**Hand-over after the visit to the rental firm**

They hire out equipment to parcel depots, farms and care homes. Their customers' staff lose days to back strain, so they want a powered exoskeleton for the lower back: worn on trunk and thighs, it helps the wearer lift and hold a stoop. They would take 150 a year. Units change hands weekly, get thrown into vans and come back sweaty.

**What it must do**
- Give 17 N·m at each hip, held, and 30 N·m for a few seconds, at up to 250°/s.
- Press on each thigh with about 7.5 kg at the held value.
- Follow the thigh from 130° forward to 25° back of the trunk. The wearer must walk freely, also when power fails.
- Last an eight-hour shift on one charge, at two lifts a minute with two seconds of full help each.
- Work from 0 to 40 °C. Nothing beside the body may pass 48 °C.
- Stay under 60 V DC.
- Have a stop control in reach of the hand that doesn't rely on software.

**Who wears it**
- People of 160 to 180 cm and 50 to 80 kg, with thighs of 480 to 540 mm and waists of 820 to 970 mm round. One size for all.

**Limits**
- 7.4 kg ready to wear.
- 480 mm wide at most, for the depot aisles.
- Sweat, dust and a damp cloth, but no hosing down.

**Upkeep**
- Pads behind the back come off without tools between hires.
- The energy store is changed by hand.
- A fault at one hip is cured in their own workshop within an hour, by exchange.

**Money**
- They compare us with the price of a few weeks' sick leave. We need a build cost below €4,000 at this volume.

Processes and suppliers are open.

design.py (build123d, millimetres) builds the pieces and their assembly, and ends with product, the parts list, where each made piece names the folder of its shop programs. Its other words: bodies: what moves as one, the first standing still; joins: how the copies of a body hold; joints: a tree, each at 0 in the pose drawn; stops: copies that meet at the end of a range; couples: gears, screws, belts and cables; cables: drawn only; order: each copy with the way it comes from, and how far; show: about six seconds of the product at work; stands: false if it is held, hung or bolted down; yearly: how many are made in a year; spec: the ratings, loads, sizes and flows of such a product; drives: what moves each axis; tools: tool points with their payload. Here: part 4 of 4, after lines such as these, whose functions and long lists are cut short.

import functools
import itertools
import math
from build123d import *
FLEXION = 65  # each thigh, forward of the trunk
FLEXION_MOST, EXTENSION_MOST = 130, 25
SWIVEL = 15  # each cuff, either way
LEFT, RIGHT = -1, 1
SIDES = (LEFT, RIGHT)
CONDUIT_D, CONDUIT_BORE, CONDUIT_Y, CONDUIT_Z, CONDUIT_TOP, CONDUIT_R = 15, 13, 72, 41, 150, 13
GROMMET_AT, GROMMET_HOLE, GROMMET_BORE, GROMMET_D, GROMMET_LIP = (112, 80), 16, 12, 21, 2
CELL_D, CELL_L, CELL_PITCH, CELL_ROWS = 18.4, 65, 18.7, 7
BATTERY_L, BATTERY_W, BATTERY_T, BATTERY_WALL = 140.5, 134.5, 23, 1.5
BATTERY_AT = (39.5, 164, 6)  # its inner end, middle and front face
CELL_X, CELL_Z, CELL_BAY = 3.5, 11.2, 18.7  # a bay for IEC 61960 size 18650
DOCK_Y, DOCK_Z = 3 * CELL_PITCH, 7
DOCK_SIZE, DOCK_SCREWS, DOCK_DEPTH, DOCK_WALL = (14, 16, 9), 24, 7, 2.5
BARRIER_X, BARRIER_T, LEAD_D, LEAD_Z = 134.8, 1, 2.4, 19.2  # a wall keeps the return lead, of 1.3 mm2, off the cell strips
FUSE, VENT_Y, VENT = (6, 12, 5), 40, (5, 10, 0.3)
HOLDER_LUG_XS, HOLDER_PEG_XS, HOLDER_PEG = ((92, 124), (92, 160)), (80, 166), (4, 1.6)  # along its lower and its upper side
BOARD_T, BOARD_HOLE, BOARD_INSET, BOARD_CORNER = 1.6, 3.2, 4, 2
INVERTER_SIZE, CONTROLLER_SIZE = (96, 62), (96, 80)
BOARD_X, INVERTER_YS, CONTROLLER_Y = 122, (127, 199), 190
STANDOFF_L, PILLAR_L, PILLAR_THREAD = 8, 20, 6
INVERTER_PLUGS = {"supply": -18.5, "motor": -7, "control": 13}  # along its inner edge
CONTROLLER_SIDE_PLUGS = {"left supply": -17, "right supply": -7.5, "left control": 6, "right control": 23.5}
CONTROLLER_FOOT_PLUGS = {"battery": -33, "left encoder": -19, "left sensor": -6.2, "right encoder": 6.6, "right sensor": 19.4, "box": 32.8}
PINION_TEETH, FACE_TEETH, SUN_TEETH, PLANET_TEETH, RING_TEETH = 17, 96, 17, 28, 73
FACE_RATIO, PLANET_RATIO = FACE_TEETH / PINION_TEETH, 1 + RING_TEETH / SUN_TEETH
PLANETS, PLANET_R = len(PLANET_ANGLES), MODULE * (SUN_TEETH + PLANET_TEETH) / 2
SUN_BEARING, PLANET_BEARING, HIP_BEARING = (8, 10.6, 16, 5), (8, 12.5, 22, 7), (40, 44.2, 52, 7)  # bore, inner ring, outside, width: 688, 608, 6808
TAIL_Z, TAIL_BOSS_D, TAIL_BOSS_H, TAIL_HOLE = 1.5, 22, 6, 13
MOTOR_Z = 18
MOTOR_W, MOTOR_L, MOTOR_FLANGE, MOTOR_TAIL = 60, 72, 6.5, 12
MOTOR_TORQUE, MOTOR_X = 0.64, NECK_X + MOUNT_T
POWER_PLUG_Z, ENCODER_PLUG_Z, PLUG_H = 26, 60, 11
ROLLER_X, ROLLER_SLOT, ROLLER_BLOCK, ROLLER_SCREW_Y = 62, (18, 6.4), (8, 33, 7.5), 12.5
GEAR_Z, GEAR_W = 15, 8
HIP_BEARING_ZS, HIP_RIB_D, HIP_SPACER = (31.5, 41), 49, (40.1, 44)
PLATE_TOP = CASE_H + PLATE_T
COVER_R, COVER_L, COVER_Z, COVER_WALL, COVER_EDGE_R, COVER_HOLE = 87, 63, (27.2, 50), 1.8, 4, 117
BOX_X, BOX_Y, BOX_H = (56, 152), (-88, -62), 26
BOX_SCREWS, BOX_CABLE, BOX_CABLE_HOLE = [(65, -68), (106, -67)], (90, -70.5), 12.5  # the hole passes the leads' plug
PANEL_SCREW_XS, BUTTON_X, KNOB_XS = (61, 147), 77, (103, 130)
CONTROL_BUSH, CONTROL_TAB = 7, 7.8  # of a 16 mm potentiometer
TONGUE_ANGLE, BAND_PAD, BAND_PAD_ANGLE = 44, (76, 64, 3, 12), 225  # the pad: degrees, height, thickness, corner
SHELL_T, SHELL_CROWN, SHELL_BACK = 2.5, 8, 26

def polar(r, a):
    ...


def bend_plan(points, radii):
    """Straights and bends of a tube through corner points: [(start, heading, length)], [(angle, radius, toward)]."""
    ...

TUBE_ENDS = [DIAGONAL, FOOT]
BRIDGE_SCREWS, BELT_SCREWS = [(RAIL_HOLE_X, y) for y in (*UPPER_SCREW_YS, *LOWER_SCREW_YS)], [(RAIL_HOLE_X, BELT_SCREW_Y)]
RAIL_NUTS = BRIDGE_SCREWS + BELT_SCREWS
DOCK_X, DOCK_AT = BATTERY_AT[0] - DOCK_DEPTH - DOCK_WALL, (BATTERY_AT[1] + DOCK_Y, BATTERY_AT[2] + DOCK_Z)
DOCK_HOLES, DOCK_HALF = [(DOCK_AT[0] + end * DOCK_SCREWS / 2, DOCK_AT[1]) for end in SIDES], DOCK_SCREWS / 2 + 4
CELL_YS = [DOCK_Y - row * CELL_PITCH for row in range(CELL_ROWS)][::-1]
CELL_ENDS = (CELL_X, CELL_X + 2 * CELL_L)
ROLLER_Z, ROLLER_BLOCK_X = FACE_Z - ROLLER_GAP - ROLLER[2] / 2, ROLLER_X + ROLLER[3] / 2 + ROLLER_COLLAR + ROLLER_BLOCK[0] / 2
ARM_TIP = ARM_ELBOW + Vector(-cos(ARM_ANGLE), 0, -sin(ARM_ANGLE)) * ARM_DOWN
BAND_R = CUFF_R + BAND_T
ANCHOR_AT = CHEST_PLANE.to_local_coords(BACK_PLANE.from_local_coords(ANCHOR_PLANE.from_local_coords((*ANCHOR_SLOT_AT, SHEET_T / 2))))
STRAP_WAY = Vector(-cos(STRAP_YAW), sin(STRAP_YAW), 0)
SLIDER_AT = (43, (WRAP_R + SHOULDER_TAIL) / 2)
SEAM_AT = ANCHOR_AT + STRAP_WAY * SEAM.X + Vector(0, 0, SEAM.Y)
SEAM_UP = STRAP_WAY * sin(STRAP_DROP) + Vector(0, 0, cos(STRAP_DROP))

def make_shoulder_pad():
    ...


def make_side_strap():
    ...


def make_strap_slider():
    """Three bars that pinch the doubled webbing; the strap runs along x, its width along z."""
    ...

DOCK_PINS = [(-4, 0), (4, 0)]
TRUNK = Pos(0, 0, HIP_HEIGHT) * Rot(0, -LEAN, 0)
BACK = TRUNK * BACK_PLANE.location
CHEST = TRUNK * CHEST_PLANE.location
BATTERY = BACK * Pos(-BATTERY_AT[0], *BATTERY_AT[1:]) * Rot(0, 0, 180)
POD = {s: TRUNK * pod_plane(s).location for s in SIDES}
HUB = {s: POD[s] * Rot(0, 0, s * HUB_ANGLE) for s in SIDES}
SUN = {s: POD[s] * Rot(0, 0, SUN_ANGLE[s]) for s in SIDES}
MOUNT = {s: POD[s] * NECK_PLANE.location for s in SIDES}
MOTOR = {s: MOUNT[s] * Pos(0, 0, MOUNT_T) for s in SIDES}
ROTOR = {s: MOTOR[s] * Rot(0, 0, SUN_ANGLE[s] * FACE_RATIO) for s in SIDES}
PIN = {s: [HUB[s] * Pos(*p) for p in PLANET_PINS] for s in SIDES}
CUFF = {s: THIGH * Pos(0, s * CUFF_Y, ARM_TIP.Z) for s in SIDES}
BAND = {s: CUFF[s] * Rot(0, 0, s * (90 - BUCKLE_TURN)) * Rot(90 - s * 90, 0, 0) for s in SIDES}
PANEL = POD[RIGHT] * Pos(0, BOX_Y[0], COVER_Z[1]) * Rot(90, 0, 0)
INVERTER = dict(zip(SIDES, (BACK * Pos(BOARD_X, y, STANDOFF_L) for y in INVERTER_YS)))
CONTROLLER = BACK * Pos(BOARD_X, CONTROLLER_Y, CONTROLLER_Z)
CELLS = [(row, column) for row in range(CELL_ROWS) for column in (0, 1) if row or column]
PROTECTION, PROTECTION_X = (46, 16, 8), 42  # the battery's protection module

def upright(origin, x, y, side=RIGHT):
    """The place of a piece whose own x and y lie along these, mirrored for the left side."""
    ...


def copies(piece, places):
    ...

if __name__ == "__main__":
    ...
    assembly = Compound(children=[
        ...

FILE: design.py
        *copies(make_strap_slider(), [CHEST * upright(ANCHOR_AT, STRAP_WAY, Vector(0, 0, 1), s) * Pos(*SLIDER_AT) for s in SIDES]),  # Strap slider
        *copies(make_shoulder_pad(), [CHEST * upright(ANCHOR_AT, STRAP_WAY, Vector(0, 0, 1), s) for s in SIDES]),  # Shoulder pad
        *copies(make_side_strap(), [CHEST * upright(SEAM_AT, Vector(0, 1, 0), Vector(SEAM_UP.X, 0, SEAM_UP.Z), s) for s in SIDES]),  # Side strap
    ])


# ======================================================================== Product

HAND = {LEFT: "left", RIGHT: "right"}
GREEN, PURPLE, BLACK, ANODISED, CLOTH = "#76c82d paint", "#8583e2 paint", "#26272b paint", "black anodised aluminium", "#17181f fabric"
ACROSS = [0, 1, 0]


def spot(frame, *point):
    return [round(v, 3) for v in (frame * Pos(*point)).position]


def heading(frame, *way):
    return [round(v, 6) for v in ((frame * Pos(*way)).position - frame.position).normalized()]


def of(side, name, each=1):
    """That side's copies of a piece; the left ones are numbered first."""
    return [f"{name}-{k + 1 + each * (side == RIGHT)}" for k in range(each)]


def one(side, name):
    return of(side, name)[0]


def handed(side, name):
    return f"{HAND[side].title()} {name}-1"


def every(name, count):
    return [f"{name}-{k + 1}" for k in range(count)]


def put(names, frame=None, way=(0, 0, 1), travel=40):
    step = {"put": [names] if isinstance(names, str) else list(names)}
    return step | {"from": heading(frame, *way), "travel": travel} if frame else step


def steered(name, frame, *moves):
    """A piece that comes in by several straight moves; they are listed from its place outward."""
    return {"put": [name], "path": [[round(v * Vector(move).length, 4) for v in heading(frame, *move)] for move in moves]}


def group(name, steps, frame=None, way=(0, 0, 1), travel=60):
    """Pieces that are built aside, and then put in as one."""
    return [{"group": name, "steps": steps}, put("@" + name, frame, way, travel)]


def threaded(*names):
    return [{"put": [name], "in_place": "threaded"} for name in names]


def tied(*names):
    return [{"put": [name], "in_place": "tied"} for name in names]


DOWN = (0, 0, -1)


def frame_steps(s):
    n = HAND[s]
    rail = [put(handed(s, "rail")), put(of(s, "Clinch nut", len(RAIL_NUTS)), BACK, travel=8), put(one(s, "Anchor nut"), BACK, DOWN, 8),
            put(handed(s, "shoulder anchor"), BACK), put(one(s, "Anchor screw, thread lock"), BACK)]
    plate = [put(handed(s, "wing plate")), *([put(every("Standoff", 8), BACK, DOWN, 12)] if s == RIGHT else []), put(one(s, "Strap guide"), BACK, DOWN), put(of(s, "Guide screw", 2), BACK, DOWN)]
    return [
        put(handed(s, "frame tube")), put(of(s, "Drive boss", 6), POD[s]), put(of(s, "Tube boss", 2), BACK, DOWN), put(of(s, "Strap loop", 2), POD[s], DOWN),
        *[put(name, BACK, (s * way.Y, way.Z, 0), 25) for name, way in zip(of(s, "Frame plug", 2), TUBE_ENDS)],
        *group(f"{n} rail", rail, BACK, (-s, 0, 0), 260), put([one(s, "Top bolt"), one(s, "Frame bolt")], BACK, DOWN), put([one(s, "Top nut"), one(s, "Frame nut")], BACK, travel=15),
        *group(f"{n} plate", plate, BACK, DOWN, 12), put(of(s, "Plate screw", 2), BACK, DOWN),
        put(one(s, "Rail plug"), BACK, (s, 0, 0), 25), put(one(s, "Rail plug screw"), BACK, DOWN), put(one(s, "Housing seal"), BACK, (-s, 0, 0), 10),
        steered(one(s, "Rail liner"), BACK, (0, 0, 8), (s * 20, 0, 0), (0, 0, 30))]


def bridge_steps(s):
    return [put(of(s, name, len(BRIDGE_SCREWS)), BACK, DOWN) for name in ("Bridge washer", "Bridge screw")]


def drive_steps(s):
    n, pod = HAND[s], POD[s]
    hip_outer, hip_inner = of(s, "Hip bearing outer ring", 2), of(s, "Hip bearing inner ring", 2)
    carrier = [put(one(s, "Carrier")), put(one(s, "Hub dowel"), pod), put(one(s, "Hip encoder magnet"), pod), put([hip_outer[0], hip_inner[0]], pod),
               put([one(s, "Head bearing outer ring"), one(s, "Head bearing inner ring")], pod, DOWN), put(of(s, "Planet pin", PLANETS), pod, DOWN)]
    for k, pin in enumerate(PIN[s]):
        gear, outer, inner, clip = (of(s, name, PLANETS)[k] for name in ("Planet gear", "Planet bearing outer ring", "Planet bearing inner ring", "Planet clip"))
        carrier += [*group(f"{n} planet {k + 1}", [put(gear), put([outer, inner], pod, DOWN)], pod, DOWN), steered(clip, pin, (-6, 0, 0), (0, 0, -20))]
    sun = [put(one(s, "Sun shaft")), put(one(s, "Face gear"), pod, DOWN), put(of(s, "Face gear screw, thread lock", 4), pod, DOWN),
           put(one(s, "Sun key"), SUN[s], (1, 0, 0), 20), put(one(s, "Sun gear"), pod)]
    inner_half = [put(one(s, "Inner case")), put([one(s, "Tail bearing outer ring"), one(s, "Tail bearing inner ring")], pod), *group(f"{n} sun", sun, pod)]
    roller = [put(one(s, "Roller block")), put([one(s, "Roller bearing outer ring"), one(s, "Roller bearing inner ring")], pod, (-1, 0, 0))]
    motor = [put([one(s, "Motor stator"), one(s, "Motor rotor")]), put(one(s, "Pinion"), MOTOR[s], DOWN), put(one(s, "Pinion set screw, thread lock"), ROTOR[s], (1, 0, 0), 30)]
    # The outer case is warmed, so that the hip bearings' outer rings slide in and no press goes through the balls.
    # The case is shut while the hub's bore is still open: a tube in it backs the head bearing's inner ring, and the ram bears on the sun shaft's tail.
    # The spacer is picked to the case's rib, and the shim to the gap under the lever, which then nips the inner rings by 0.02.
    return [
        put(one(s, "Outer case")), put(of(s, "Stop pin", 2), pod), *group(f"{n} carrier", carrier, pod, DOWN),
        put(one(s, "Hip spacer"), pod), put([hip_outer[1], hip_inner[1]], pod), put(one(s, "Ring gear"), pod, DOWN), put(of(s, "Ring screw, thread lock", 6), pod, DOWN),
        *group(f"{n} inner half", inner_half, pod, DOWN), put(of(s, "Case screw, thread lock", 5), pod),
        put(one(s, "Hip shim"), pod), put(of(s, "Stop buffer", 2), pod), put(one(s, "Lever"), pod), put(of(s, "Hub screw, thread lock", 4), pod),
        put(one(s, "Hip encoder board"), pod), put(of(s, "Encoder screw", 2), pod),
        put(one(s, "Motor mount"), MOUNT[s]), put(of(s, "Mount screw", 4), MOUNT[s]), *group(f"{n} motor", motor, MOTOR[s]), put(of(s, "Motor screw", 4), MOTOR[s], travel=95),
        *group(f"{n} roller", roller, pod, DOWN), put(of(s, "Roller screw, thread lock", 2), pod, DOWN),
        put(one(s, "Mount cover"), pod, DOWN), put(of(s, "Mount cover screw", 2), pod, DOWN), put(one(s, "Hip pad"), pod, DOWN)]


PANEL_STEPS = [
    put("Control panel-1"), put(["Assist potentiometer-1", "Power switch-1"], PANEL, DOWN), put(every("Control nut", 2), PANEL), put(every("Knob", 2), PANEL),
    put("Stop button-1", PANEL), put("Stop button nut-1", PANEL, DOWN)]
RIGHT_COVER_STEPS = [
    put("Right pod cover-1"), put("Control box-1", POD[RIGHT]), put(every("Box screw", 4)[:2], POD[RIGHT], DOWN, 60),
    *group("panel", PANEL_STEPS, PANEL), put(every("Box screw", 4)[2:], PANEL)]


def hip_steps(s):
    pod = POD[s]
    cover = group("right cover", RIGHT_COVER_STEPS, pod, travel=80) if s == RIGHT else [put("Left pod cover-1", pod, travel=80)]
    return [
        *group(f"{HAND[s]} drive", drive_steps(s), pod, travel=90), put(of(s, "Pod spacer", 6), pod), put(of(s, "Pod screw", 6), pod), *cover, put(of(s, "Cover screw", 4), pod),
        *group(f"{HAND[s]} arm", [put(handed(s, "thigh arm")), put(one(s, "Arm plug"), HUB[s], (-1, 0, 0), 60)], pod, travel=180), put(of(s, "Arm screw, thread lock", 2), HUB[s], (0, -1, 0)), put(one(s, "Hip cap"), pod), put(one(s, "Cap screw"), pod),
        put(one(s, "Thigh saddle"), pod, DOWN, 55), put(one(s, "Swivel pin"), CUFF[s], DOWN), put(one(s, "Arm end cap"), pod, DOWN, 15)]

def cuff_steps(s):
    cuff = [put(one(s, "Thigh band")), put(one(s, "Thigh pad"), CUFF[s], (1, 0, 0)), put(one(s, "Thigh shell"), CUFF[s], (-1, 0, 0), 80), put(one(s, "Band pad"), BAND[s], (*polar(1, BAND_PAD_ANGLE), 0)),
            put([one(s, "Thigh buckle socket"), one(s, "Thigh buckle plug")], BAND[s], (1, 0, 0)), *threaded(one(s, "Thigh tab"), one(s, "Thigh strap")), put(one(s, "Strap keeper"), BAND[s], (0, 1, 0), 50)]
    return [*group(f"{HAND[s]} cuff", cuff, CUFF[s], (-1, 0, 0)), *[put(one(s, name), CUFF[s], (-1, 0, 0), 20) for name in ("Band washer", "Band screw")], put(one(s, "Band nut"), CUFF[s], (1, 0, 0), 15)]


HOUSING = {LEFT: "Battery housing-1", RIGHT: "Controller housing-1"}
HOLDER_STEPS = [
    {"group": "holder", "steps": [put("Battery holder-1"), put("Battery plug-1", BACK), put(every("Plug screw", 2), BACK, (1, 0, 0), 12)]},
    steered("@holder", BACK, (0, 0, HOLDER_PEG[1] + 0.2), (-16, 0, 0), (0, 0, 50)), put(every("Holder screw", 4), BACK, DOWN, 20)]
# The finished leads go in one at a time, thickest first: through the bare holes in the plates and in both housings, to their sockets in the open.
# Slit grommets, ties and motor guards follow, then the housings. The slack is drawn out between them and wrapped in the slit conduit; it lets either housing be laid aside.
CLOSING_STEPS = [
    put(every("Grommet", 2), BACK, travel=10), *tied(*every("Loom tie", 2)),
    *[put(names, POD[s], DOWN) for s in SIDES for names in (one(s, "Motor guard"), of(s, "Guard screw", 2))],
    *[step for s in SIDES for step in group(f"{HAND[s]} housing", [put(HOUSING[s]), put(of(s, "Housing insert", 6), BACK, DOWN)], BACK, travel=90)],
    put(every("Housing screw", 8), BACK, DOWN, 20), put([handed(s, "corner cover") for s in SIDES], BACK, DOWN, 15), put(every("Corner screw", 4), BACK, DOWN, 20),
    {"put": ["Conduit-1"], "in_place": "wound"}]
STICKS = [(f"Cell-{2 * row}", f"Cell-{2 * row + 1}") for row in range(1, CELL_ROWS)]  # two cells end to end
FUSE_STEPS = {STICKS[-1]: [put("Battery fuse-1", BATTERY, (1, 0, 0))]}
STICK_STEPS = [step for k, stick in enumerate(STICKS) for step in group(f"stick {k + 1}", [put(stick[0]), put(stick[1], BATTERY, (1, 0, 0), 20), *FUSE_STEPS.get(stick, [])], BATTERY)]
CELL_STEPS = [put("Cell-1"), *STICK_STEPS, put(every("Cell strip", CELL_ROWS - 1), BATTERY)]
BATTERY_STEPS = [
    put("Battery tray-1"), steered("Battery socket-1", BATTERY, (3, 0, 0), (0, 0, 30)), put("Battery protection-1", BATTERY), steered("Battery vent-1", BATTERY, (-1, 0, 0), (0, 0, 30)),
    *group("cells", CELL_STEPS, BATTERY), put("Battery lid-1", BATTERY)]
ORDER = [
    *group("left frame", frame_steps(LEFT)), put(["Upper bridge-1", "Lower bridge-1"], BACK, DOWN), *bridge_steps(LEFT),
    *group("right frame", frame_steps(RIGHT), BACK, (1, 0, 0), 80), *bridge_steps(RIGHT),
    put(every("Thermal pad", 2), BACK), put(every("Inverter board", 2), BACK), put(every("Board screw", 8)[:4], BACK), put(every("Pillar", 4), BACK),
    put("Controller board-1", BACK), put(every("Board screw", 8)[4:], BACK),
    *HOLDER_STEPS, *hip_steps(LEFT), *hip_steps(RIGHT), *CLOSING_STEPS, *cuff_steps(LEFT), *cuff_steps(RIGHT),
    put([*[handed(s, "back cushion") for s in SIDES], *every("Lumbar cushion", 2)], BACK, DOWN),
    *[put([f"Belt buckle socket-{k}", f"Belt buckle plug-{k}"], TRUNK, (-1, 0, 0)) for k in (1, 2)], *threaded("Waist belt-1"), put(every("Belt washer", 2), BACK, DOWN), put(every("Belt screw", 2), BACK, DOWN),
    *[put(one(s, "Waist pad"), TRUNK, (0, -s, 0)) for s in SIDES], *threaded(*every("Hip tie", 2), *every("Chest tie", 2), *every("Chest belt", 2)),
    put(every("Strap slider", 2), TRUNK), *threaded(*every("Shoulder strap", 2), *every("Side strap", 2)), *[put(one(s, "Shoulder pad"), CHEST, (1, 0, -1)) for s in SIDES],
    *group("battery", BATTERY_STEPS, BATTERY, (1, 0, 0), 160)]


def joined(names, to, how):
    names = [names] if isinstance(names, str) else names
    return [[name, other, how] for name, other in zip(names, [to] * len(names) if isinstance(to, str) else to)]


def side_joins(s):
    tube = handed(s, "frame tube")
    return [
        *joined(of(s, "Drive boss", 6) + of(s, "Tube boss", 2) + of(s, "Strap loop", 2), tube, "weld"),  # TIG, in a jig; the whole is aged afterwards
        *joined(of(s, "Frame plug", 2), tube, "glue"), *joined(one(s, "Arm plug"), handed(s, "thigh arm"), "glue"),  # epoxy
        *joined(one(s, "Roller bearing inner ring"), one(s, "Roller block"), "press"),
        *joined([*of(s, "Clinch nut", len(RAIL_NUTS)), one(s, "Anchor nut")], handed(s, "rail"), "press"),
        *joined(of(s, "Housing insert", 6), HOUSING[s], "press"),  # knurled, and melted in with a hot tip
        # Cushions and pads sit on hook-and-loop tape, and peel off to uncover the screws
        *joined([handed(s, "back cushion"), one(s, "Lumbar cushion"), one(s, "Hip pad"), one(s, "Waist pad")], ["Upper bridge-1", "Lower bridge-1", one(s, "Inner case"), "Waist belt-1"], "glue"),
        *joined(one(s, "Thermal pad"), "Right wing plate-1", "glue"),
        *joined(one(s, "Tail bearing outer ring"), one(s, "Inner case"), "press"), *joined(of(s, "Hip bearing outer ring", 2) + of(s, "Stop pin", 2), one(s, "Outer case"), "press"),
        *joined([one(s, "Tail bearing inner ring"), one(s, "Head bearing inner ring"), one(s, "Sun gear")], one(s, "Sun shaft"), "press"),
        *joined([one(s, "Head bearing outer ring"), one(s, "Hub dowel"), *of(s, "Planet pin", PLANETS), *of(s, "Hip bearing inner ring", 2)], one(s, "Carrier"), "press"),
        *joined(of(s, "Planet bearing outer ring", PLANETS), of(s, "Planet gear", PLANETS), "press"), *joined(of(s, "Planet bearing inner ring", PLANETS), of(s, "Planet pin", PLANETS), "press"),
        *joined(of(s, "Planet clip", PLANETS), of(s, "Planet pin", PLANETS), "snap"), *joined(of(s, "Stop buffer", 2), of(s, "Stop pin", 2), "press"),
        *joined(one(s, "Hip encoder magnet"), one(s, "Carrier"), "glue"), *joined("Conduit-1", HOUSING[s], "glue"),  # the conduit with silicone sealant, which is cut for service
        *joined([one(s, "Rail liner"), one(s, "Housing seal")], handed(s, "rail"), "glue"),
        *joined([one(s, "Swivel pin"), one(s, "Arm end cap")], handed(s, "thigh arm"), "press"),
        *joined([one(s, "Thigh saddle"), one(s, "Thigh shell"), one(s, "Thigh pad"), one(s, "Band pad"), one(s, "Thigh strap"), one(s, "Thigh tab")], one(s, "Thigh band"), "sew"),
        *joined(one(s, "Thigh tab"), one(s, "Thigh buckle socket"), "sew"), *joined(one(s, "Strap keeper"), one(s, "Thigh strap"), "clamp"),
        *joined(one(s, "Thigh strap"), one(s, "Thigh buckle plug"), "tie"),
        *joined(one(s, "Hip tie"), "Waist belt-1", "sew"), *joined(one(s, "Hip tie"), of(s, "Strap loop", 2)[0], "tie"),
        *joined([one(s, "Chest tie"), one(s, "Shoulder strap")], [tube, one(s, "Chest belt")], "tie"),  # webbing loops, sewn shut
        *joined(one(s, "Chest tie"), one(s, "Chest belt"), "sew"),
        *joined([one(s, "Shoulder pad"), one(s, "Side strap")], one(s, "Shoulder strap"), "sew"), *joined(one(s, "Strap slider"), one(s, "Shoulder strap"), "clamp")]


JOINS = [
    *side_joins(LEFT), *side_joins(RIGHT), *joined(every("Standoff", 8), "Right wing plate-1", "press"),
    *joined(["Battery lid-1", "Battery socket-1", "Battery protection-1", "Battery vent-1", *every("Cell", len(CELLS))], "Battery tray-1", "glue"),
    *joined("Battery fuse-1", f"Cell-{len(CELLS)}", "weld"),
    *[[f"Cell strip-{row + 1}", f"Cell-{CELLS.index((row + k, 1 - row % 2)) + 1}", "weld"] for row in range(CELL_ROWS - 1) for k in (0, 1)],  # spot welds
    *[[*stick, "weld"] for stick in STICKS],  # spot welded to a tab, which is then folded between them
    *joined("Battery lid-1", "Battery holder-1", "snap"),  # the thumb presses the catch, and the same hand draws the battery out for charging
    *joined(every("Knob", 2), ["Assist potentiometer-1", "Power switch-1"], "press")]


def side_bodies(s):
    n = HAND[s]
    thigh = [("Carrier", 1), ("Lever", 1), ("Hub dowel", 1), ("Hub screw, thread lock", 4), ("Hip cap", 1), ("Cap screw", 1), ("Arm screw, thread lock", 2), ("Arm plug", 1), ("Arm end cap", 1), ("Swivel pin", 1), ("Hip encoder magnet", 1),
             ("Hip bearing inner ring", 2), ("Head bearing outer ring", 1), ("Hip spacer", 1), ("Hip shim", 1), ("Planet pin", PLANETS), ("Planet clip", PLANETS), ("Planet bearing inner ring", PLANETS)]
    sun = [("Sun shaft", 1), ("Sun gear", 1), ("Sun key", 1), ("Face gear", 1), ("Face gear screw, thread lock", 4), ("Tail bearing inner ring", 1), ("Head bearing inner ring", 1)]
    cuff = [("Thigh saddle", 1), ("Thigh band", 1), ("Band pad", 1), ("Band washer", 1), ("Band screw", 1), ("Band nut", 1), ("Thigh pad", 1), ("Thigh shell", 1),
            ("Thigh strap", 1), ("Thigh tab", 1), ("Strap keeper", 1), ("Thigh buckle socket", 1), ("Thigh buckle plug", 1)]
    rotor = [("Motor rotor", 1), ("Pinion", 1), ("Pinion set screw, thread lock", 1)]
    bodies = {f"{n} {name}": [copy for piece, each in pieces for copy in of(s, piece, each)] for name, pieces in (("thigh", thigh), ("cuff", cuff), ("sun", sun), ("rotor", rotor), ("roller", [("Roller bearing outer ring", 1)]))}
    bodies[f"{n} thigh"].append(handed(s, "thigh arm"))
    return bodies | {f"{n} planet {k + 1}": list(pair) for k, pair in enumerate(zip(of(s, "Planet gear", PLANETS), of(s, "Planet bearing outer ring", PLANETS)))}


def hinge(name, on, moves, at, axis=ACROSS, **more):
    return {"name": name, "type": "hinge", "on": on, "moves": moves, "at": at, "axis": axis} | more


def side_joints(s):
    n = HAND[s]
    return [
        hinge(f"{n} hip", "trunk", f"{n} thigh", spot(POD[s], 0, 0, HIP_BEARING_ZS[1]), range=[-FLEXION - EXTENSION_MOST, FLEXION_MOST - FLEXION]),
        hinge(f"{n} cuff", f"{n} thigh", f"{n} cuff", spot(CUFF[s], ARM_TIP.X, 0, 0), range=[-SWIVEL, SWIVEL], holds_by="load"),
        *[hinge(f"{n} planet {k + 1}", f"{n} thigh", f"{n} planet {k + 1}", spot(pin, 0, 0, GEAR_Z + GEAR_W / 2)) for k, pin in enumerate(PIN[s])],
        hinge(f"{n} sun", "trunk", f"{n} sun", spot(POD[s], 0, 0, TAIL_Z + SUN_BEARING[3] / 2)),
        hinge(f"{n} roller", "trunk", f"{n} roller", spot(POD[s], ROLLER_X, 0, ROLLER_Z), heading(POD[s], 1, 0, 0), holds_by="load"),  # idle until the face gear gives
        hinge(f"{n} rotor", "trunk", f"{n} rotor", spot(MOTOR[s], 0, 0, 0), heading(MOTOR[s], 0, 0, 1))]


def side_couples(s):
    n, planets = HAND[s], of(s, "Planet gear", PLANETS)
    spin = -RING_TEETH / PLANET_TEETH
    return [
        *[{"follows": f"{n} planet {k + 1}", "drive": f"{n} hip", "ratio": spin, "between": [planet, one(s, "Ring gear")]} for k, planet in enumerate(planets)],
        {"follows": f"{n} sun", "drive": f"{n} planet 1", "ratio": PLANET_RATIO / spin, "between": [one(s, "Sun gear"), planets[0]]},
        {"follows": f"{n} rotor", "drive": f"{n} sun", "ratio": s * FACE_RATIO, "between": [one(s, "Pinion"), one(s, "Face gear")]}]


def cable(d, points, finish="black rubber"):
    """A cable on the trunk through corner points, each corner bent at a little over three diameters."""
    points = [Vector(p) for p in points]
    straights, _ = bend_plan(points, [3.05 * d] * (len(points) - 2))
    through = [["trunk", [round(v, 2) for v in start + way * step], [round(v, 4) for v in way]] for start, way, length in straights for step in ((0, length) if length > 1 else (length / 2,))]
    return {"d": d, "finish": finish, "through": through}


def back(*points):
    return [spot(BACK, *p) for p in points]


def through_grommet(s, dx, dy):
    x, y = s * (GROMMET_AT[0] + dx), GROMMET_AT[1] + dy
    return back((x, y, -17), (x, y, 12))


def through_conduit(start_x, end_x, outward, dz):
    """From the left gland to the right one; outward is the place in the bore, away from the middle of the omega."""
    low, top, leg, z = CONDUIT_Y + outward, CONDUIT_TOP + outward, CONDUIT_R + outward, CONDUIT_Z + dz
    return back((-start_x, low, z), (-leg, low, z), (-leg, top, z), (leg, top, z), (leg, low, z), (end_x, low, z))


def plug_depth(name):
    """How far inside the board's edge a lead ends: power plugs are the longer."""
    return 10 if name.split()[-1] in ("supply", "motor", "battery") else 2


def into_foot(name, aside=0):
    """Up to a plug on the controller's lower edge."""
    return [spot(CONTROLLER, CONTROLLER_FOOT_PLUGS[name] + aside, y - CONTROLLER_SIZE[1] / 2, BOARD_T + 2.5) for y in (-18, plug_depth(name))]


def into_side(frame, plugs, name, reach, aside=0):
    """To a plug on a board's inner edge."""
    return [spot(frame, x - INVERTER_SIZE[0] / 2, plugs[name] + aside, BOARD_T + 2.5) for x in (-reach, plug_depth(name))]


POLES = [(1, "red rubber"), (-1, "black rubber")]


def side_cables(s):
    def pod(*points):
        return [spot(POD[s], x, s * y, z) for x, y, z in points]

    def to_right_housing(x, outward, dz, rise):
        across = through_conduit(GROMMET_AT[0], x, outward, dz) if s == LEFT else back((x, GROMMET_AT[1], CONDUIT_Z + dz))
        return across + back((x, rise, CONDUIT_Z + dz))

    n, plug_z = HAND[s], MOTOR_Z - (MOTOR_W + PLUG_H) / 2 - 1
    power = pod((MOTOR_X + POWER_PLUG_Z, 13, plug_z), (MOTOR_X + POWER_PLUG_Z, 30, plug_z)) + through_grommet(s, -2.4, -1.5)
    encoder = pod((MOTOR_X + ENCODER_PLUG_Z, 13, plug_z), (MOTOR_X + ENCODER_PLUG_Z, 24, plug_z)) + through_grommet(s, 2.6, -1.5)
    level = PLATE_TOP + BOARD_T + 2.5
    sensor = pod((-47, 0, level), (-62, 0, level), (-44, 28, level), (-43, 44, level), (-15, 58, level), (60, 48, level), (96, 46, level), (96, 46, -16)) + through_grommet(s, -2.2, 2.6)
    motor_y = INVERTER_YS[s == RIGHT] + INVERTER_PLUGS["motor"]
    far = 48 if s == LEFT else 52
    return [
        cable(4.5, power + to_right_housing(104 if s == LEFT else 110, 1.5, -2.4, 104 + 6 * (s == RIGHT)) + back((far, motor_y - 16, CONDUIT_Z - 2.4)) + into_side(INVERTER[s], INVERTER_PLUGS, "motor", 74 - far)),
        cable(3.2, encoder + to_right_housing(108 if s == LEFT else 115, -2.5, -1.9, 98) + into_foot(f"{n} encoder"), "grey rubber"),
        cable(2.5, sensor + to_right_housing(113 if s == LEFT else 119, -2.5, 1.9, 98) + into_foot(f"{n} sensor"), "grey rubber"),
        *[cable(LEAD_D, into_side(CONTROLLER, CONTROLLER_SIDE_PLUGS, f"{n} supply", 14.5 + 1.3 * k, 2 * k)[::-1] + into_side(INVERTER[s], INVERTER_PLUGS, "supply", 14.5 + 1.3 * k, 2 * k), finish) for k, finish in POLES],
        cable(2.5, into_side(CONTROLLER, CONTROLLER_SIDE_PLUGS, f"{n} control", 10)[::-1] + into_side(INVERTER[s], INVERTER_PLUGS, "control", 10), "grey rubber")]


def control_lead(start, dx, dy, k):
    """From a control in the box, down past the motor and through the right grommet."""
    x, y = BOX_CABLE[0] + dx, BOX_CABLE[1] + 2.5 + dy
    points = [*start, (x, y, start[-1][2]), (x, y, -17 - dx), (150, -44 + dy, -20 - dx), (184 + dy, 0, -26 - dx)]
    return cable(2, [spot(POD[RIGHT], *p) for p in points] + through_grommet(RIGHT, 1.7 + dx * 0.7, 2.8 + dy * 0.7) + back((118 + dx, 86, 36 + 2 * k), (122 + dx, 104, 36 + 2 * k)) + into_foot("box"))


def cell_lead(*points):
    return cable(LEAD_D, [spot(BATTERY, *p) for p in points], "red rubber")


def dock_lead(k, finish):
    """From the battery plug down the rail's channel, round the holder and through the conduit."""
    x, z, (outward, dz) = DOCK_DEPTH - 2.2 - BATTERY_AT[0], DOCK_AT[1] + 1.3 * k, {1: (0.4, 2.9), -1: (3, 2)}[k]
    level, rise = CONDUIT_Z + dz, -60 + 1.3 * k
    left = back((x, DOCK_AT[0] - DOCK_HALF, z), (x, 88, z), (rise, 88, z), (rise, 88, level), (-76, 99 - 1.3 * k, level), (-106 + 1.3 * k, 99 - 1.3 * k, level))
    return cable(LEAD_D, left + through_conduit(106 - 1.3 * k, 98 - 1.3 * k, outward, dz) + back((98 - 1.3 * k, 104, level)) + into_foot("battery", 2.5 * k), finish)


def sense_lead(*points):
    """A flat lead along one line of cell joints, with a core for each, down to the protection module; y counts from the first row."""
    last = points[-1]
    return cable(0.8, [spot(BATTERY, x, CELL_YS[0] + y, z) for x, y, z in (*points, (last[0], last[1], BATTERY_WALL + PROTECTION[2]))], "grey rubber")


KNOB_LEVEL = COVER_Z[1] + BOX_H / 2
LEAD_X, PROTECTION_TOP = BARRIER_X + BARRIER_T + 1.6, BATTERY_WALL + PROTECTION[2]

# Supply: 48.1 V, 13 cells of 3 Ah and 20 A, through a 30 A fuse at the last cell, the 25 A protection module, the blade plug, an XT30 plug and a 20 A fuse, in leads of 1.3 mm2.
#   It gives 4 A at the rated push, and 17 A for the seconds in which both hips are at peak torque and speed on a low battery.
#   The power switch ramps on three high-side transistors on the controller, which feed each inverter through a plug of 10 A.
# 5 V, 0.5 A: converter on the controller, for the motor encoders.  3.3 V, 0.3 A: from it, for processor, watchdog, inertial sensor and hip encoders.
# 12 V, 0.5 A: converter on each inverter, for its gate drivers and, through a 3.3 V regulator, its current amplifiers.
# Each motor: its own inverter, 5.5 A rated and 10 A at peak, through a 4.5 mm lead; its encoder and the hip encoder go to plugs on the controller's lower edge.
#   The encoder's lead also brings the winding's thermistor. The assist fades as the winding goes from 45 to 55 C, which keeps the case beside the wearer under 48.
#   The hip encoder is calibrated over the range at assembly; the drives stay off until the first step has taken each motor past its index.
# Stop button, two contacts: one opens the enable line of all six gate drivers, the other lies in series with the power switch and takes the 48 V off both inverters.
# Assist knob: an analogue input. No brakes, no fans, and no cable crosses a joint.
CABLES = [
    *side_cables(LEFT), *side_cables(RIGHT),
    *[dock_lead(*pole) for pole in POLES],
    control_lead([(BUTTON_X + 6, -75, KNOB_LEVEL)], -1.4, -0.8, 0),
    control_lead([(KNOB_XS[0], -79, KNOB_LEVEL)], 1.4, -0.8, 1),
    control_lead([(KNOB_XS[1], -79, KNOB_LEVEL + 4), (KNOB_XS[1] - 9, -67, KNOB_LEVEL + 4)], 0, 1.5, 2),
    cable(1, [spot(POD[RIGHT], x, y, KNOB_LEVEL - 5) for x, y in ((BUTTON_X + 3, -72), (BUTTON_X + 9, -66), (KNOB_XS[1] - 12, -66), (KNOB_XS[1] - 3, -79.5))], "red rubber"),
    cell_lead((CELL_X + CELL_L, CELL_YS[0], CELL_Z + 2), (58, CELL_YS[0], CELL_Z + 2), (50, CELL_YS[0], PROTECTION_TOP)),
    cell_lead((LEAD_X, CELL_YS[-1] - FUSE[1] / 2, CELL_Z + 1.5), (LEAD_X, CELL_YS[-2], LEAD_Z), (LEAD_X, CELL_YS[0] - 8, LEAD_Z), (62, CELL_YS[0] - 8, LEAD_Z), (44, CELL_YS[0] - 5, PROTECTION_TOP)),
    sense_lead((CELL_ENDS[0] - 0.65, 5.5 * CELL_PITCH, CELL_Z), (CELL_ENDS[0] - 0.65, CELL_PITCH, CELL_Z), (CELL_ENDS[0] - 0.65, 6, 16), (34, 6, 16)),
    sense_lead((CELL_X + CELL_L, 6 * CELL_PITCH, 20.9), (CELL_X + CELL_L, CELL_PITCH, 20.9), (59, 3, 20.9)),
    sense_lead((CELL_ENDS[1] + 0.65, 4.5 * CELL_PITCH, CELL_Z), (CELL_ENDS[1] + 0.65, 7.5, CELL_Z), (CELL_ENDS[1] + 0.65, 7.5, 18.6), (62, 7.5, 18.6)),
    *[cell_lead((DOCK_SIZE[0], CELL_YS[0] + y, DOCK_Z), (PROTECTION_X - PROTECTION[0] / 2, CELL_YS[0] + y, DOCK_Z)) for y, _ in DOCK_PINS]]


def made(names, material, finish, **more):
    return {name: {"folder": name.lower().replace(" ", "_"), "material": material, "finish": finish} | more for name in names}


def bought(names, what, **more):
    return {name: {"bought": what} | more for name in names}


def thread(male, d, pitch, start, end):
    return {"male": male, "d": d, "pitch": pitch, "from": list(start), "to": list(end)}


def pair(name):
    return [f"Left {name}", f"Right {name}"]


def rings(name):
    return [f"{name} bearing outer ring", f"{name} bearing inner ring"]


MOTOR_NAME = f"AC servo motor 60 mm, 48 V 200 W, {MOTOR_TORQUE} N m at 3000 rpm, with encoder and winding thermistor"
HIP_BEARING_NAME = "thin section bearing 6808-2RS 40 x 52 x 7, sealed, 3.4 kN"
BLADES = "battery blade connector, 2 poles, 60 V 30 A"
THIGH_PUSH = 7.5  # kgf on each thigh
HIP_TORQUE = 17  # N m: 0.64 at the motor, through 29.9 to 1 at 90 %; the inverter's 10 A give 30 for seconds

product = {
    "name": "AWN-03B lumbar assist powered exoskeleton",
    "yearly": 150,
    "pieces": {
        **made([*pair("frame tube"), *pair("thigh arm")], "aluminium 6063-T6", GREEN),
        **made(["Tube boss", "Drive boss"], "aluminium 6061-T6", GREEN),
        **made(["Frame plug"], "aluminium 6061-T6", ANODISED),
        **made(["Arm plug"], "aluminium 7075-T6", ANODISED),
        **made(["Strap loop"], "aluminium 6061-T4", GREEN),
        **made([*pair("rail"), *pair("shoulder anchor"), *pair("wing plate")], "aluminium 5052-H32", ANODISED),
        **made(["Upper bridge", "Lower bridge"], "ABS", "black plastic"),
        **made([*pair("back cushion"), "Lumbar cushion", "Hip pad", "Thigh pad", "Band pad", "Waist pad", "Shoulder pad"], "foam", CLOTH),
        **made(["Battery housing", "Controller housing"], "PC-ABS V0", PURPLE),
        **made(["Hip cap"], "PC-ABS", PURPLE),
        **made(pair("pod cover"), "PC-ABS", "black plastic"),
        **made(["Thigh shell"], "PA6", "black plastic"),
        **made(pair("corner cover"), "PA12", PURPLE),
        **made(["Mount cover", "Motor guard", "Control box", "Control panel"], "PA12", BLACK),
        **made(["Battery tray", "Battery lid"], "PA12", "black plastic"),  # from flame-retardant powder, UL 94 V-0
        **made(["Battery holder", "Thigh saddle", "Rail plug", "Strap guide"], "PA12", "black plastic"),
        **made(["Rail liner"], "rubber EPDM", "black rubber"),
        **made(["Inner case", "Outer case", "Motor mount", "Lever"], "aluminium 6061-T6", ANODISED),
        **made(["Roller block"], "aluminium 6061-T6", "aluminium"),
        **made(["Carrier"], "aluminium 7075-T6", "aluminium"),
        **made(["Pinion", "Sun gear"], "case-hardening steel 16MnCr5", "steel"),
        **made(["Sun shaft", "Planet pin"], "alloy steel 42CrMo4", "steel"),
        **made(["Face gear", "Planet gear", "Ring gear"], "PA6-GF30", "dark grey plastic"),
        **made(["Stop buffer"], "TPU", "black rubber"),
        **made(["Controller board", "Inverter board", "Hip encoder board"], "FR4", "green"),
        **made(["Thigh band", "Thigh strap", "Thigh tab", "Waist belt", "Hip tie", "Chest tie", "Chest belt", "Shoulder strap", "Side strap"], "fabric", CLOTH),
        **bought(["Motor stator"], MOTOR_NAME, material="aluminium", finish="#3c3d42 paint", grams=620),
        **bought(["Motor rotor"], MOTOR_NAME, material="steel", finish="steel", grams=180),
        **bought(rings("Tail") + rings("Head"), "BEARING 688"),
        **bought(rings("Planet"), "BEARING 608"),
        **bought(rings("Roller"), "BEARING 624"),
        **bought(rings("Hip"), HIP_BEARING_NAME, material="bearing steel", finish="ground steel", grams=16),
        **bought(["Hip encoder magnet"], "bonded neodymium ring magnet 72 x 66 x 5, magnetised across", material="neodymium", finish="nickel", grams=20),
        **bought(["Hip spacer"], "spacer ring 40 x 44 x 2.5, steel, ground, picked in steps of 0.02", material="steel", finish="ground steel", grams=5),
        **bought(["Hip shim"], "shim ring 40 x 44 x 0.3, steel, picked in steps of 0.02", material="steel", finish="bright steel", grams=0.6),
        **bought(["Pod spacer"], "aluminium round spacer M5 x 6, plain, outside 10", material="aluminium", finish=ANODISED, grams=0.9),
        **bought(["Sun key"], "parallel key DIN6885 A 3 x 3 x 10, steel C45", material="steel C45", finish="bright steel", grams=0.66),
        **bought(["Planet clip"], "DIN6799 6"),
        **bought(["Hub dowel"], "ISO2338 4x10"),
        **bought(["Stop pin"], "hardened dowel pin 6 m6 x 20, steel, ISO 8734", material="hardened steel, 60 HRC", finish="ground steel", grams=4.44),
        **bought(["Swivel pin"], "ISO2338 5x26"),
        # Every screw into metal without a lock nut is set with thread lock; where it clamps plastic it has a nylon patch instead
        **bought(["Frame bolt", "Top bolt"], "ISO7380 M5x30"),
        **bought(["Top nut"], "DIN1587 M5"),
        **bought(["Frame nut"], "ISO7040 M5"),
        **bought(["Cap screw"], "ISO7380 M5x16", finish="stainless steel"),
        **bought(["Band screw", "Plate screw"], "ISO7380 M5x12"),
        **bought(["Band nut"], "DIN1587 M5", finish="brass"),
        **bought(["Pod screw"], "ISO4762 M5x20", finish="stainless steel"),
        **bought(["Hub screw, thread lock"], "ISO4762 M5x16", finish="stainless steel"),
        **bought(["Motor screw"], "ISO4762 M4x16"),
        **bought(["Ring screw, thread lock"], "ISO4762 M3x16"),
        **bought(["Roller screw, thread lock"], "ISO7380 M3x12"),
        **bought(["Arm screw, thread lock"], "ISO7380 M4x30"),
        **bought(["Mount screw", "Corner screw"], "ISO7380 M4x12"),
        **bought(["Case screw, thread lock", "Anchor screw, thread lock", "Housing screw"], "ISO7380 M4x8"),
        **bought(["Belt screw"], "ISO7380 M4x6"),  # ends in its nut, clear of the battery
        **bought(["Bridge screw"], "ISO7380 M4x10"),  # tightened to 0.6 N m, which is 8 MPa under the washer
        **bought(["Cover screw", "Mount cover screw", "Guard screw"], "ISO7380 M3x8"),
        **bought(["Board screw", "Encoder screw", "Plug screw", "Face gear screw, thread lock"], "ISO7380 M3x6"),
        **bought(["Pinion set screw, thread lock"], "ISO4026 M4x4"),
        **bought(["Box screw", "Holder screw", "Rail plug screw", "Guide screw"], "TAPPING 2.9x9.5"),
        **bought(["Clinch nut", "Anchor nut"], "CLINCH M4"),
        **bought(["Standoff"], "STANDOFF M3x8"),
        **bought(["Housing insert"], "INSERT M4x6"),
        **bought(["Belt washer", "Bridge washer"], "large washer ISO7093 M4, 4.3 x 12 x 1", material="steel", finish="zinc steel", grams=0.8),
        **bought(["Band washer"], "large washer ISO7093 M5, 5.3 x 15 x 1", material="steel", finish="zinc steel", grams=1.2),
        **bought(["Housing seal"], "foam sealing tape, EPDM, self-adhesive, 8 x 2.5", material="foam", finish="black rubber", grams=0.6),
        **bought(["Strap keeper"], "webbing keeper clip, 25 mm, acetal", material="pom", finish="black plastic", grams=1.7),
        **bought(["Pillar"], "male-female hexagon standoff M3 x 20 + 6, 5.5 across flats, brass", material="brass", finish="brass", grams=4.45,
                 threads=[thread(True, 3, 0.5, (0, 0, -0.75), (0, 0, -PILLAR_THREAD)), thread(False, 3, 0.5, (0, 0, PILLAR_L), (0, 0, PILLAR_L - PILLAR_THREAD))]),
        **bought(["Grommet"], "slit rubber grommet for a 16 mm hole, 16 x 12, 2 mm panel", material="rubber", finish="black rubber", grams=1.44, flexible=True),
        **bought(["Conduit"], "slit wrap-around cable conduit, polyurethane, 15 x 13", material="rubber", finish="black rubber", grams=15, tube=CONDUIT_D),
        **bought(["Loom tie"], "cable tie 2.5 x 100, nylon, 80 N", material="pa66", finish="black plastic", grams=0.3, flexible=True),
        **bought(["Arm end cap"], "tube end plug, ribbed, for tube dia. 19 x 1-2", material="polyethylene", finish="black plastic", grams=1.3),
        **bought(["Strap slider"], "webbing slider clip with three bars, 25 mm, acetal", material="pom", finish="black plastic", grams=2),
        **bought(["Thermal pad"], "thermal pad, silicone, 52 x 14 x 7, self-adhesive", material="silicone", finish="grey rubber", grams=10),
        **bought(["Cell"], "lithium-ion cell 18650, 3.7 V 3 Ah, 20 A", material="steel", finish="#b8352c plastic", grams=45),
        **bought(["Cell strip"], "battery welding tab, nickel-plated steel, 8 x 0.2 x 25", material="steel", finish="nickel", grams=0.3),
        **bought(["Battery protection"], "lithium-ion protection module (BMS) with thermistor, 13S, 25 A", material="FR4", finish="green plastic", grams=16),
        **bought(["Battery fuse"], "battery fuse with nickel tabs, 30 A 63 V, 12 x 6 x 5", material="steel", finish="nickel", grams=1.2),
        **bought(["Battery vent"], "self-adhesive vent membrane, 10 mm", material="polyester", finish="black plastic", grams=0.03),
        **bought(["Battery socket"], BLADES, material="nylon", finish="black plastic", grams=4),
        **bought(["Battery plug"], BLADES, material="nylon", finish="black plastic", grams=6,
                 threads=[thread(False, 3, 0.5, (-DOCK_DEPTH, s * DOCK_SCREWS / 2, 0), (4.5 - DOCK_DEPTH, s * DOCK_SCREWS / 2, 0)) for s in SIDES]),
        **bought(["Assist potentiometer"], "rotary potentiometer 16 mm, 10k linear, M7", material="steel", finish="zinc steel", grams=6, threads=[thread(True, 7, 0.75, (0, 0, 0), (0, 0, CONTROL_BUSH))]),
        **bought(["Power switch"], "rotary on-off switch 16 mm, 60 V, M7", material="steel", finish="zinc steel", grams=6, threads=[thread(True, 7, 0.75, (0, 0, 0), (0, 0, CONTROL_BUSH))]),
        **bought(["Control nut"], "panel nut M7 x 0.75", material="steel", finish="zinc steel", grams=0.7, threads=[thread(False, 7, 0.75, (0, 0, 0), (0, 0, 2))]),
        **bought(["Knob"], "bar knob for a splined 6 mm shaft, 18 x 15, black", material="ABS", finish="black plastic", grams=2),
        **bought(["Stop button"], "latching stop button 12 mm, red mushroom head, 2 NC", material="nylon", finish="red plastic", grams=7, threads=[thread(True, 12, 0.75, (0, 0, 0), (0, 0, -10))]),
        **bought(["Stop button nut"], "panel nut M12 x 0.75", material="steel", finish="zinc steel", grams=1.3, threads=[thread(False, 12, 0.75, (0, 0, 0), (0, 0, 2))]),
        **bought(["Thigh buckle socket", "Thigh buckle plug"], "side-release buckle with round bars, 25 mm, acetal", material="pom", finish="black plastic", grams=3.5),
        **bought(["Belt buckle socket", "Belt buckle plug"], "side-release buckle with round bars, 50 mm, acetal", material="pom", finish="black plastic", grams=12),
    },
    "bodies": {"trunk": [handed(s, "frame tube") for s in SIDES], **side_bodies(LEFT), **side_bodies(RIGHT)},
    "joins": JOINS,
    "joints": side_joints(LEFT) + side_joints(RIGHT),
    "couples": side_couples(LEFT) + side_couples(RIGHT),
    "stops": [{"joint": f"{HAND[s]} cuff", "at": way * SWIVEL, "between": [one(s, "Thigh saddle"), one(s, "Swivel pin")]} for s in SIDES for way in (-1, 1)],
    "drives": [{"joint": f"{HAND[s]} hip", "by": [one(s, "Motor stator"), one(s, "Motor rotor")], "rated": HIP_TORQUE, "peak": 30, "speed": 250, "brake": False} for s in SIDES],
    "tools": [{"on": one(s, "Thigh shell"), "at": spot(CUFF[s], -BAND_R - SHELL_T / 2 - SHELL_CROWN, 0, 0), "payload_kg": THIGH_PUSH} for s in SIDES],
    "cables": CABLES,
    "order": ORDER,
    "show": [
        {"move": {"left hip": 35, "right hip": 35, "left cuff": 8, "right cuff": 8}, "seconds": 0.8},
        {"move": {"left hip": -FLEXION, "right hip": -FLEXION, "left cuff": -8, "right cuff": -8}, "seconds": 1.6},
        {"move": {"left hip": 30 - FLEXION, "right hip": -20 - FLEXION}, "seconds": 0.8},
        {"move": {"left hip": -20 - FLEXION, "right hip": 30 - FLEXION}, "seconds": 1},
        {"move": {"left hip": -FLEXION, "right hip": -FLEXION}, "seconds": 0.9},
        {"move": {"left hip": 0, "right hip": 0, "left cuff": 0, "right cuff": 0}, "seconds": 1.4}],
    "stands": False,
    "spec": {
        "grams": 7400, "size": [None, 480, None], "volts": 48.1, "run_hours": 8, "celsius": [0, 40],
        "loads": [{"joint": f"{HAND[s]} hip", "newton_metres": HIP_TORQUE} for s in SIDES]},
}
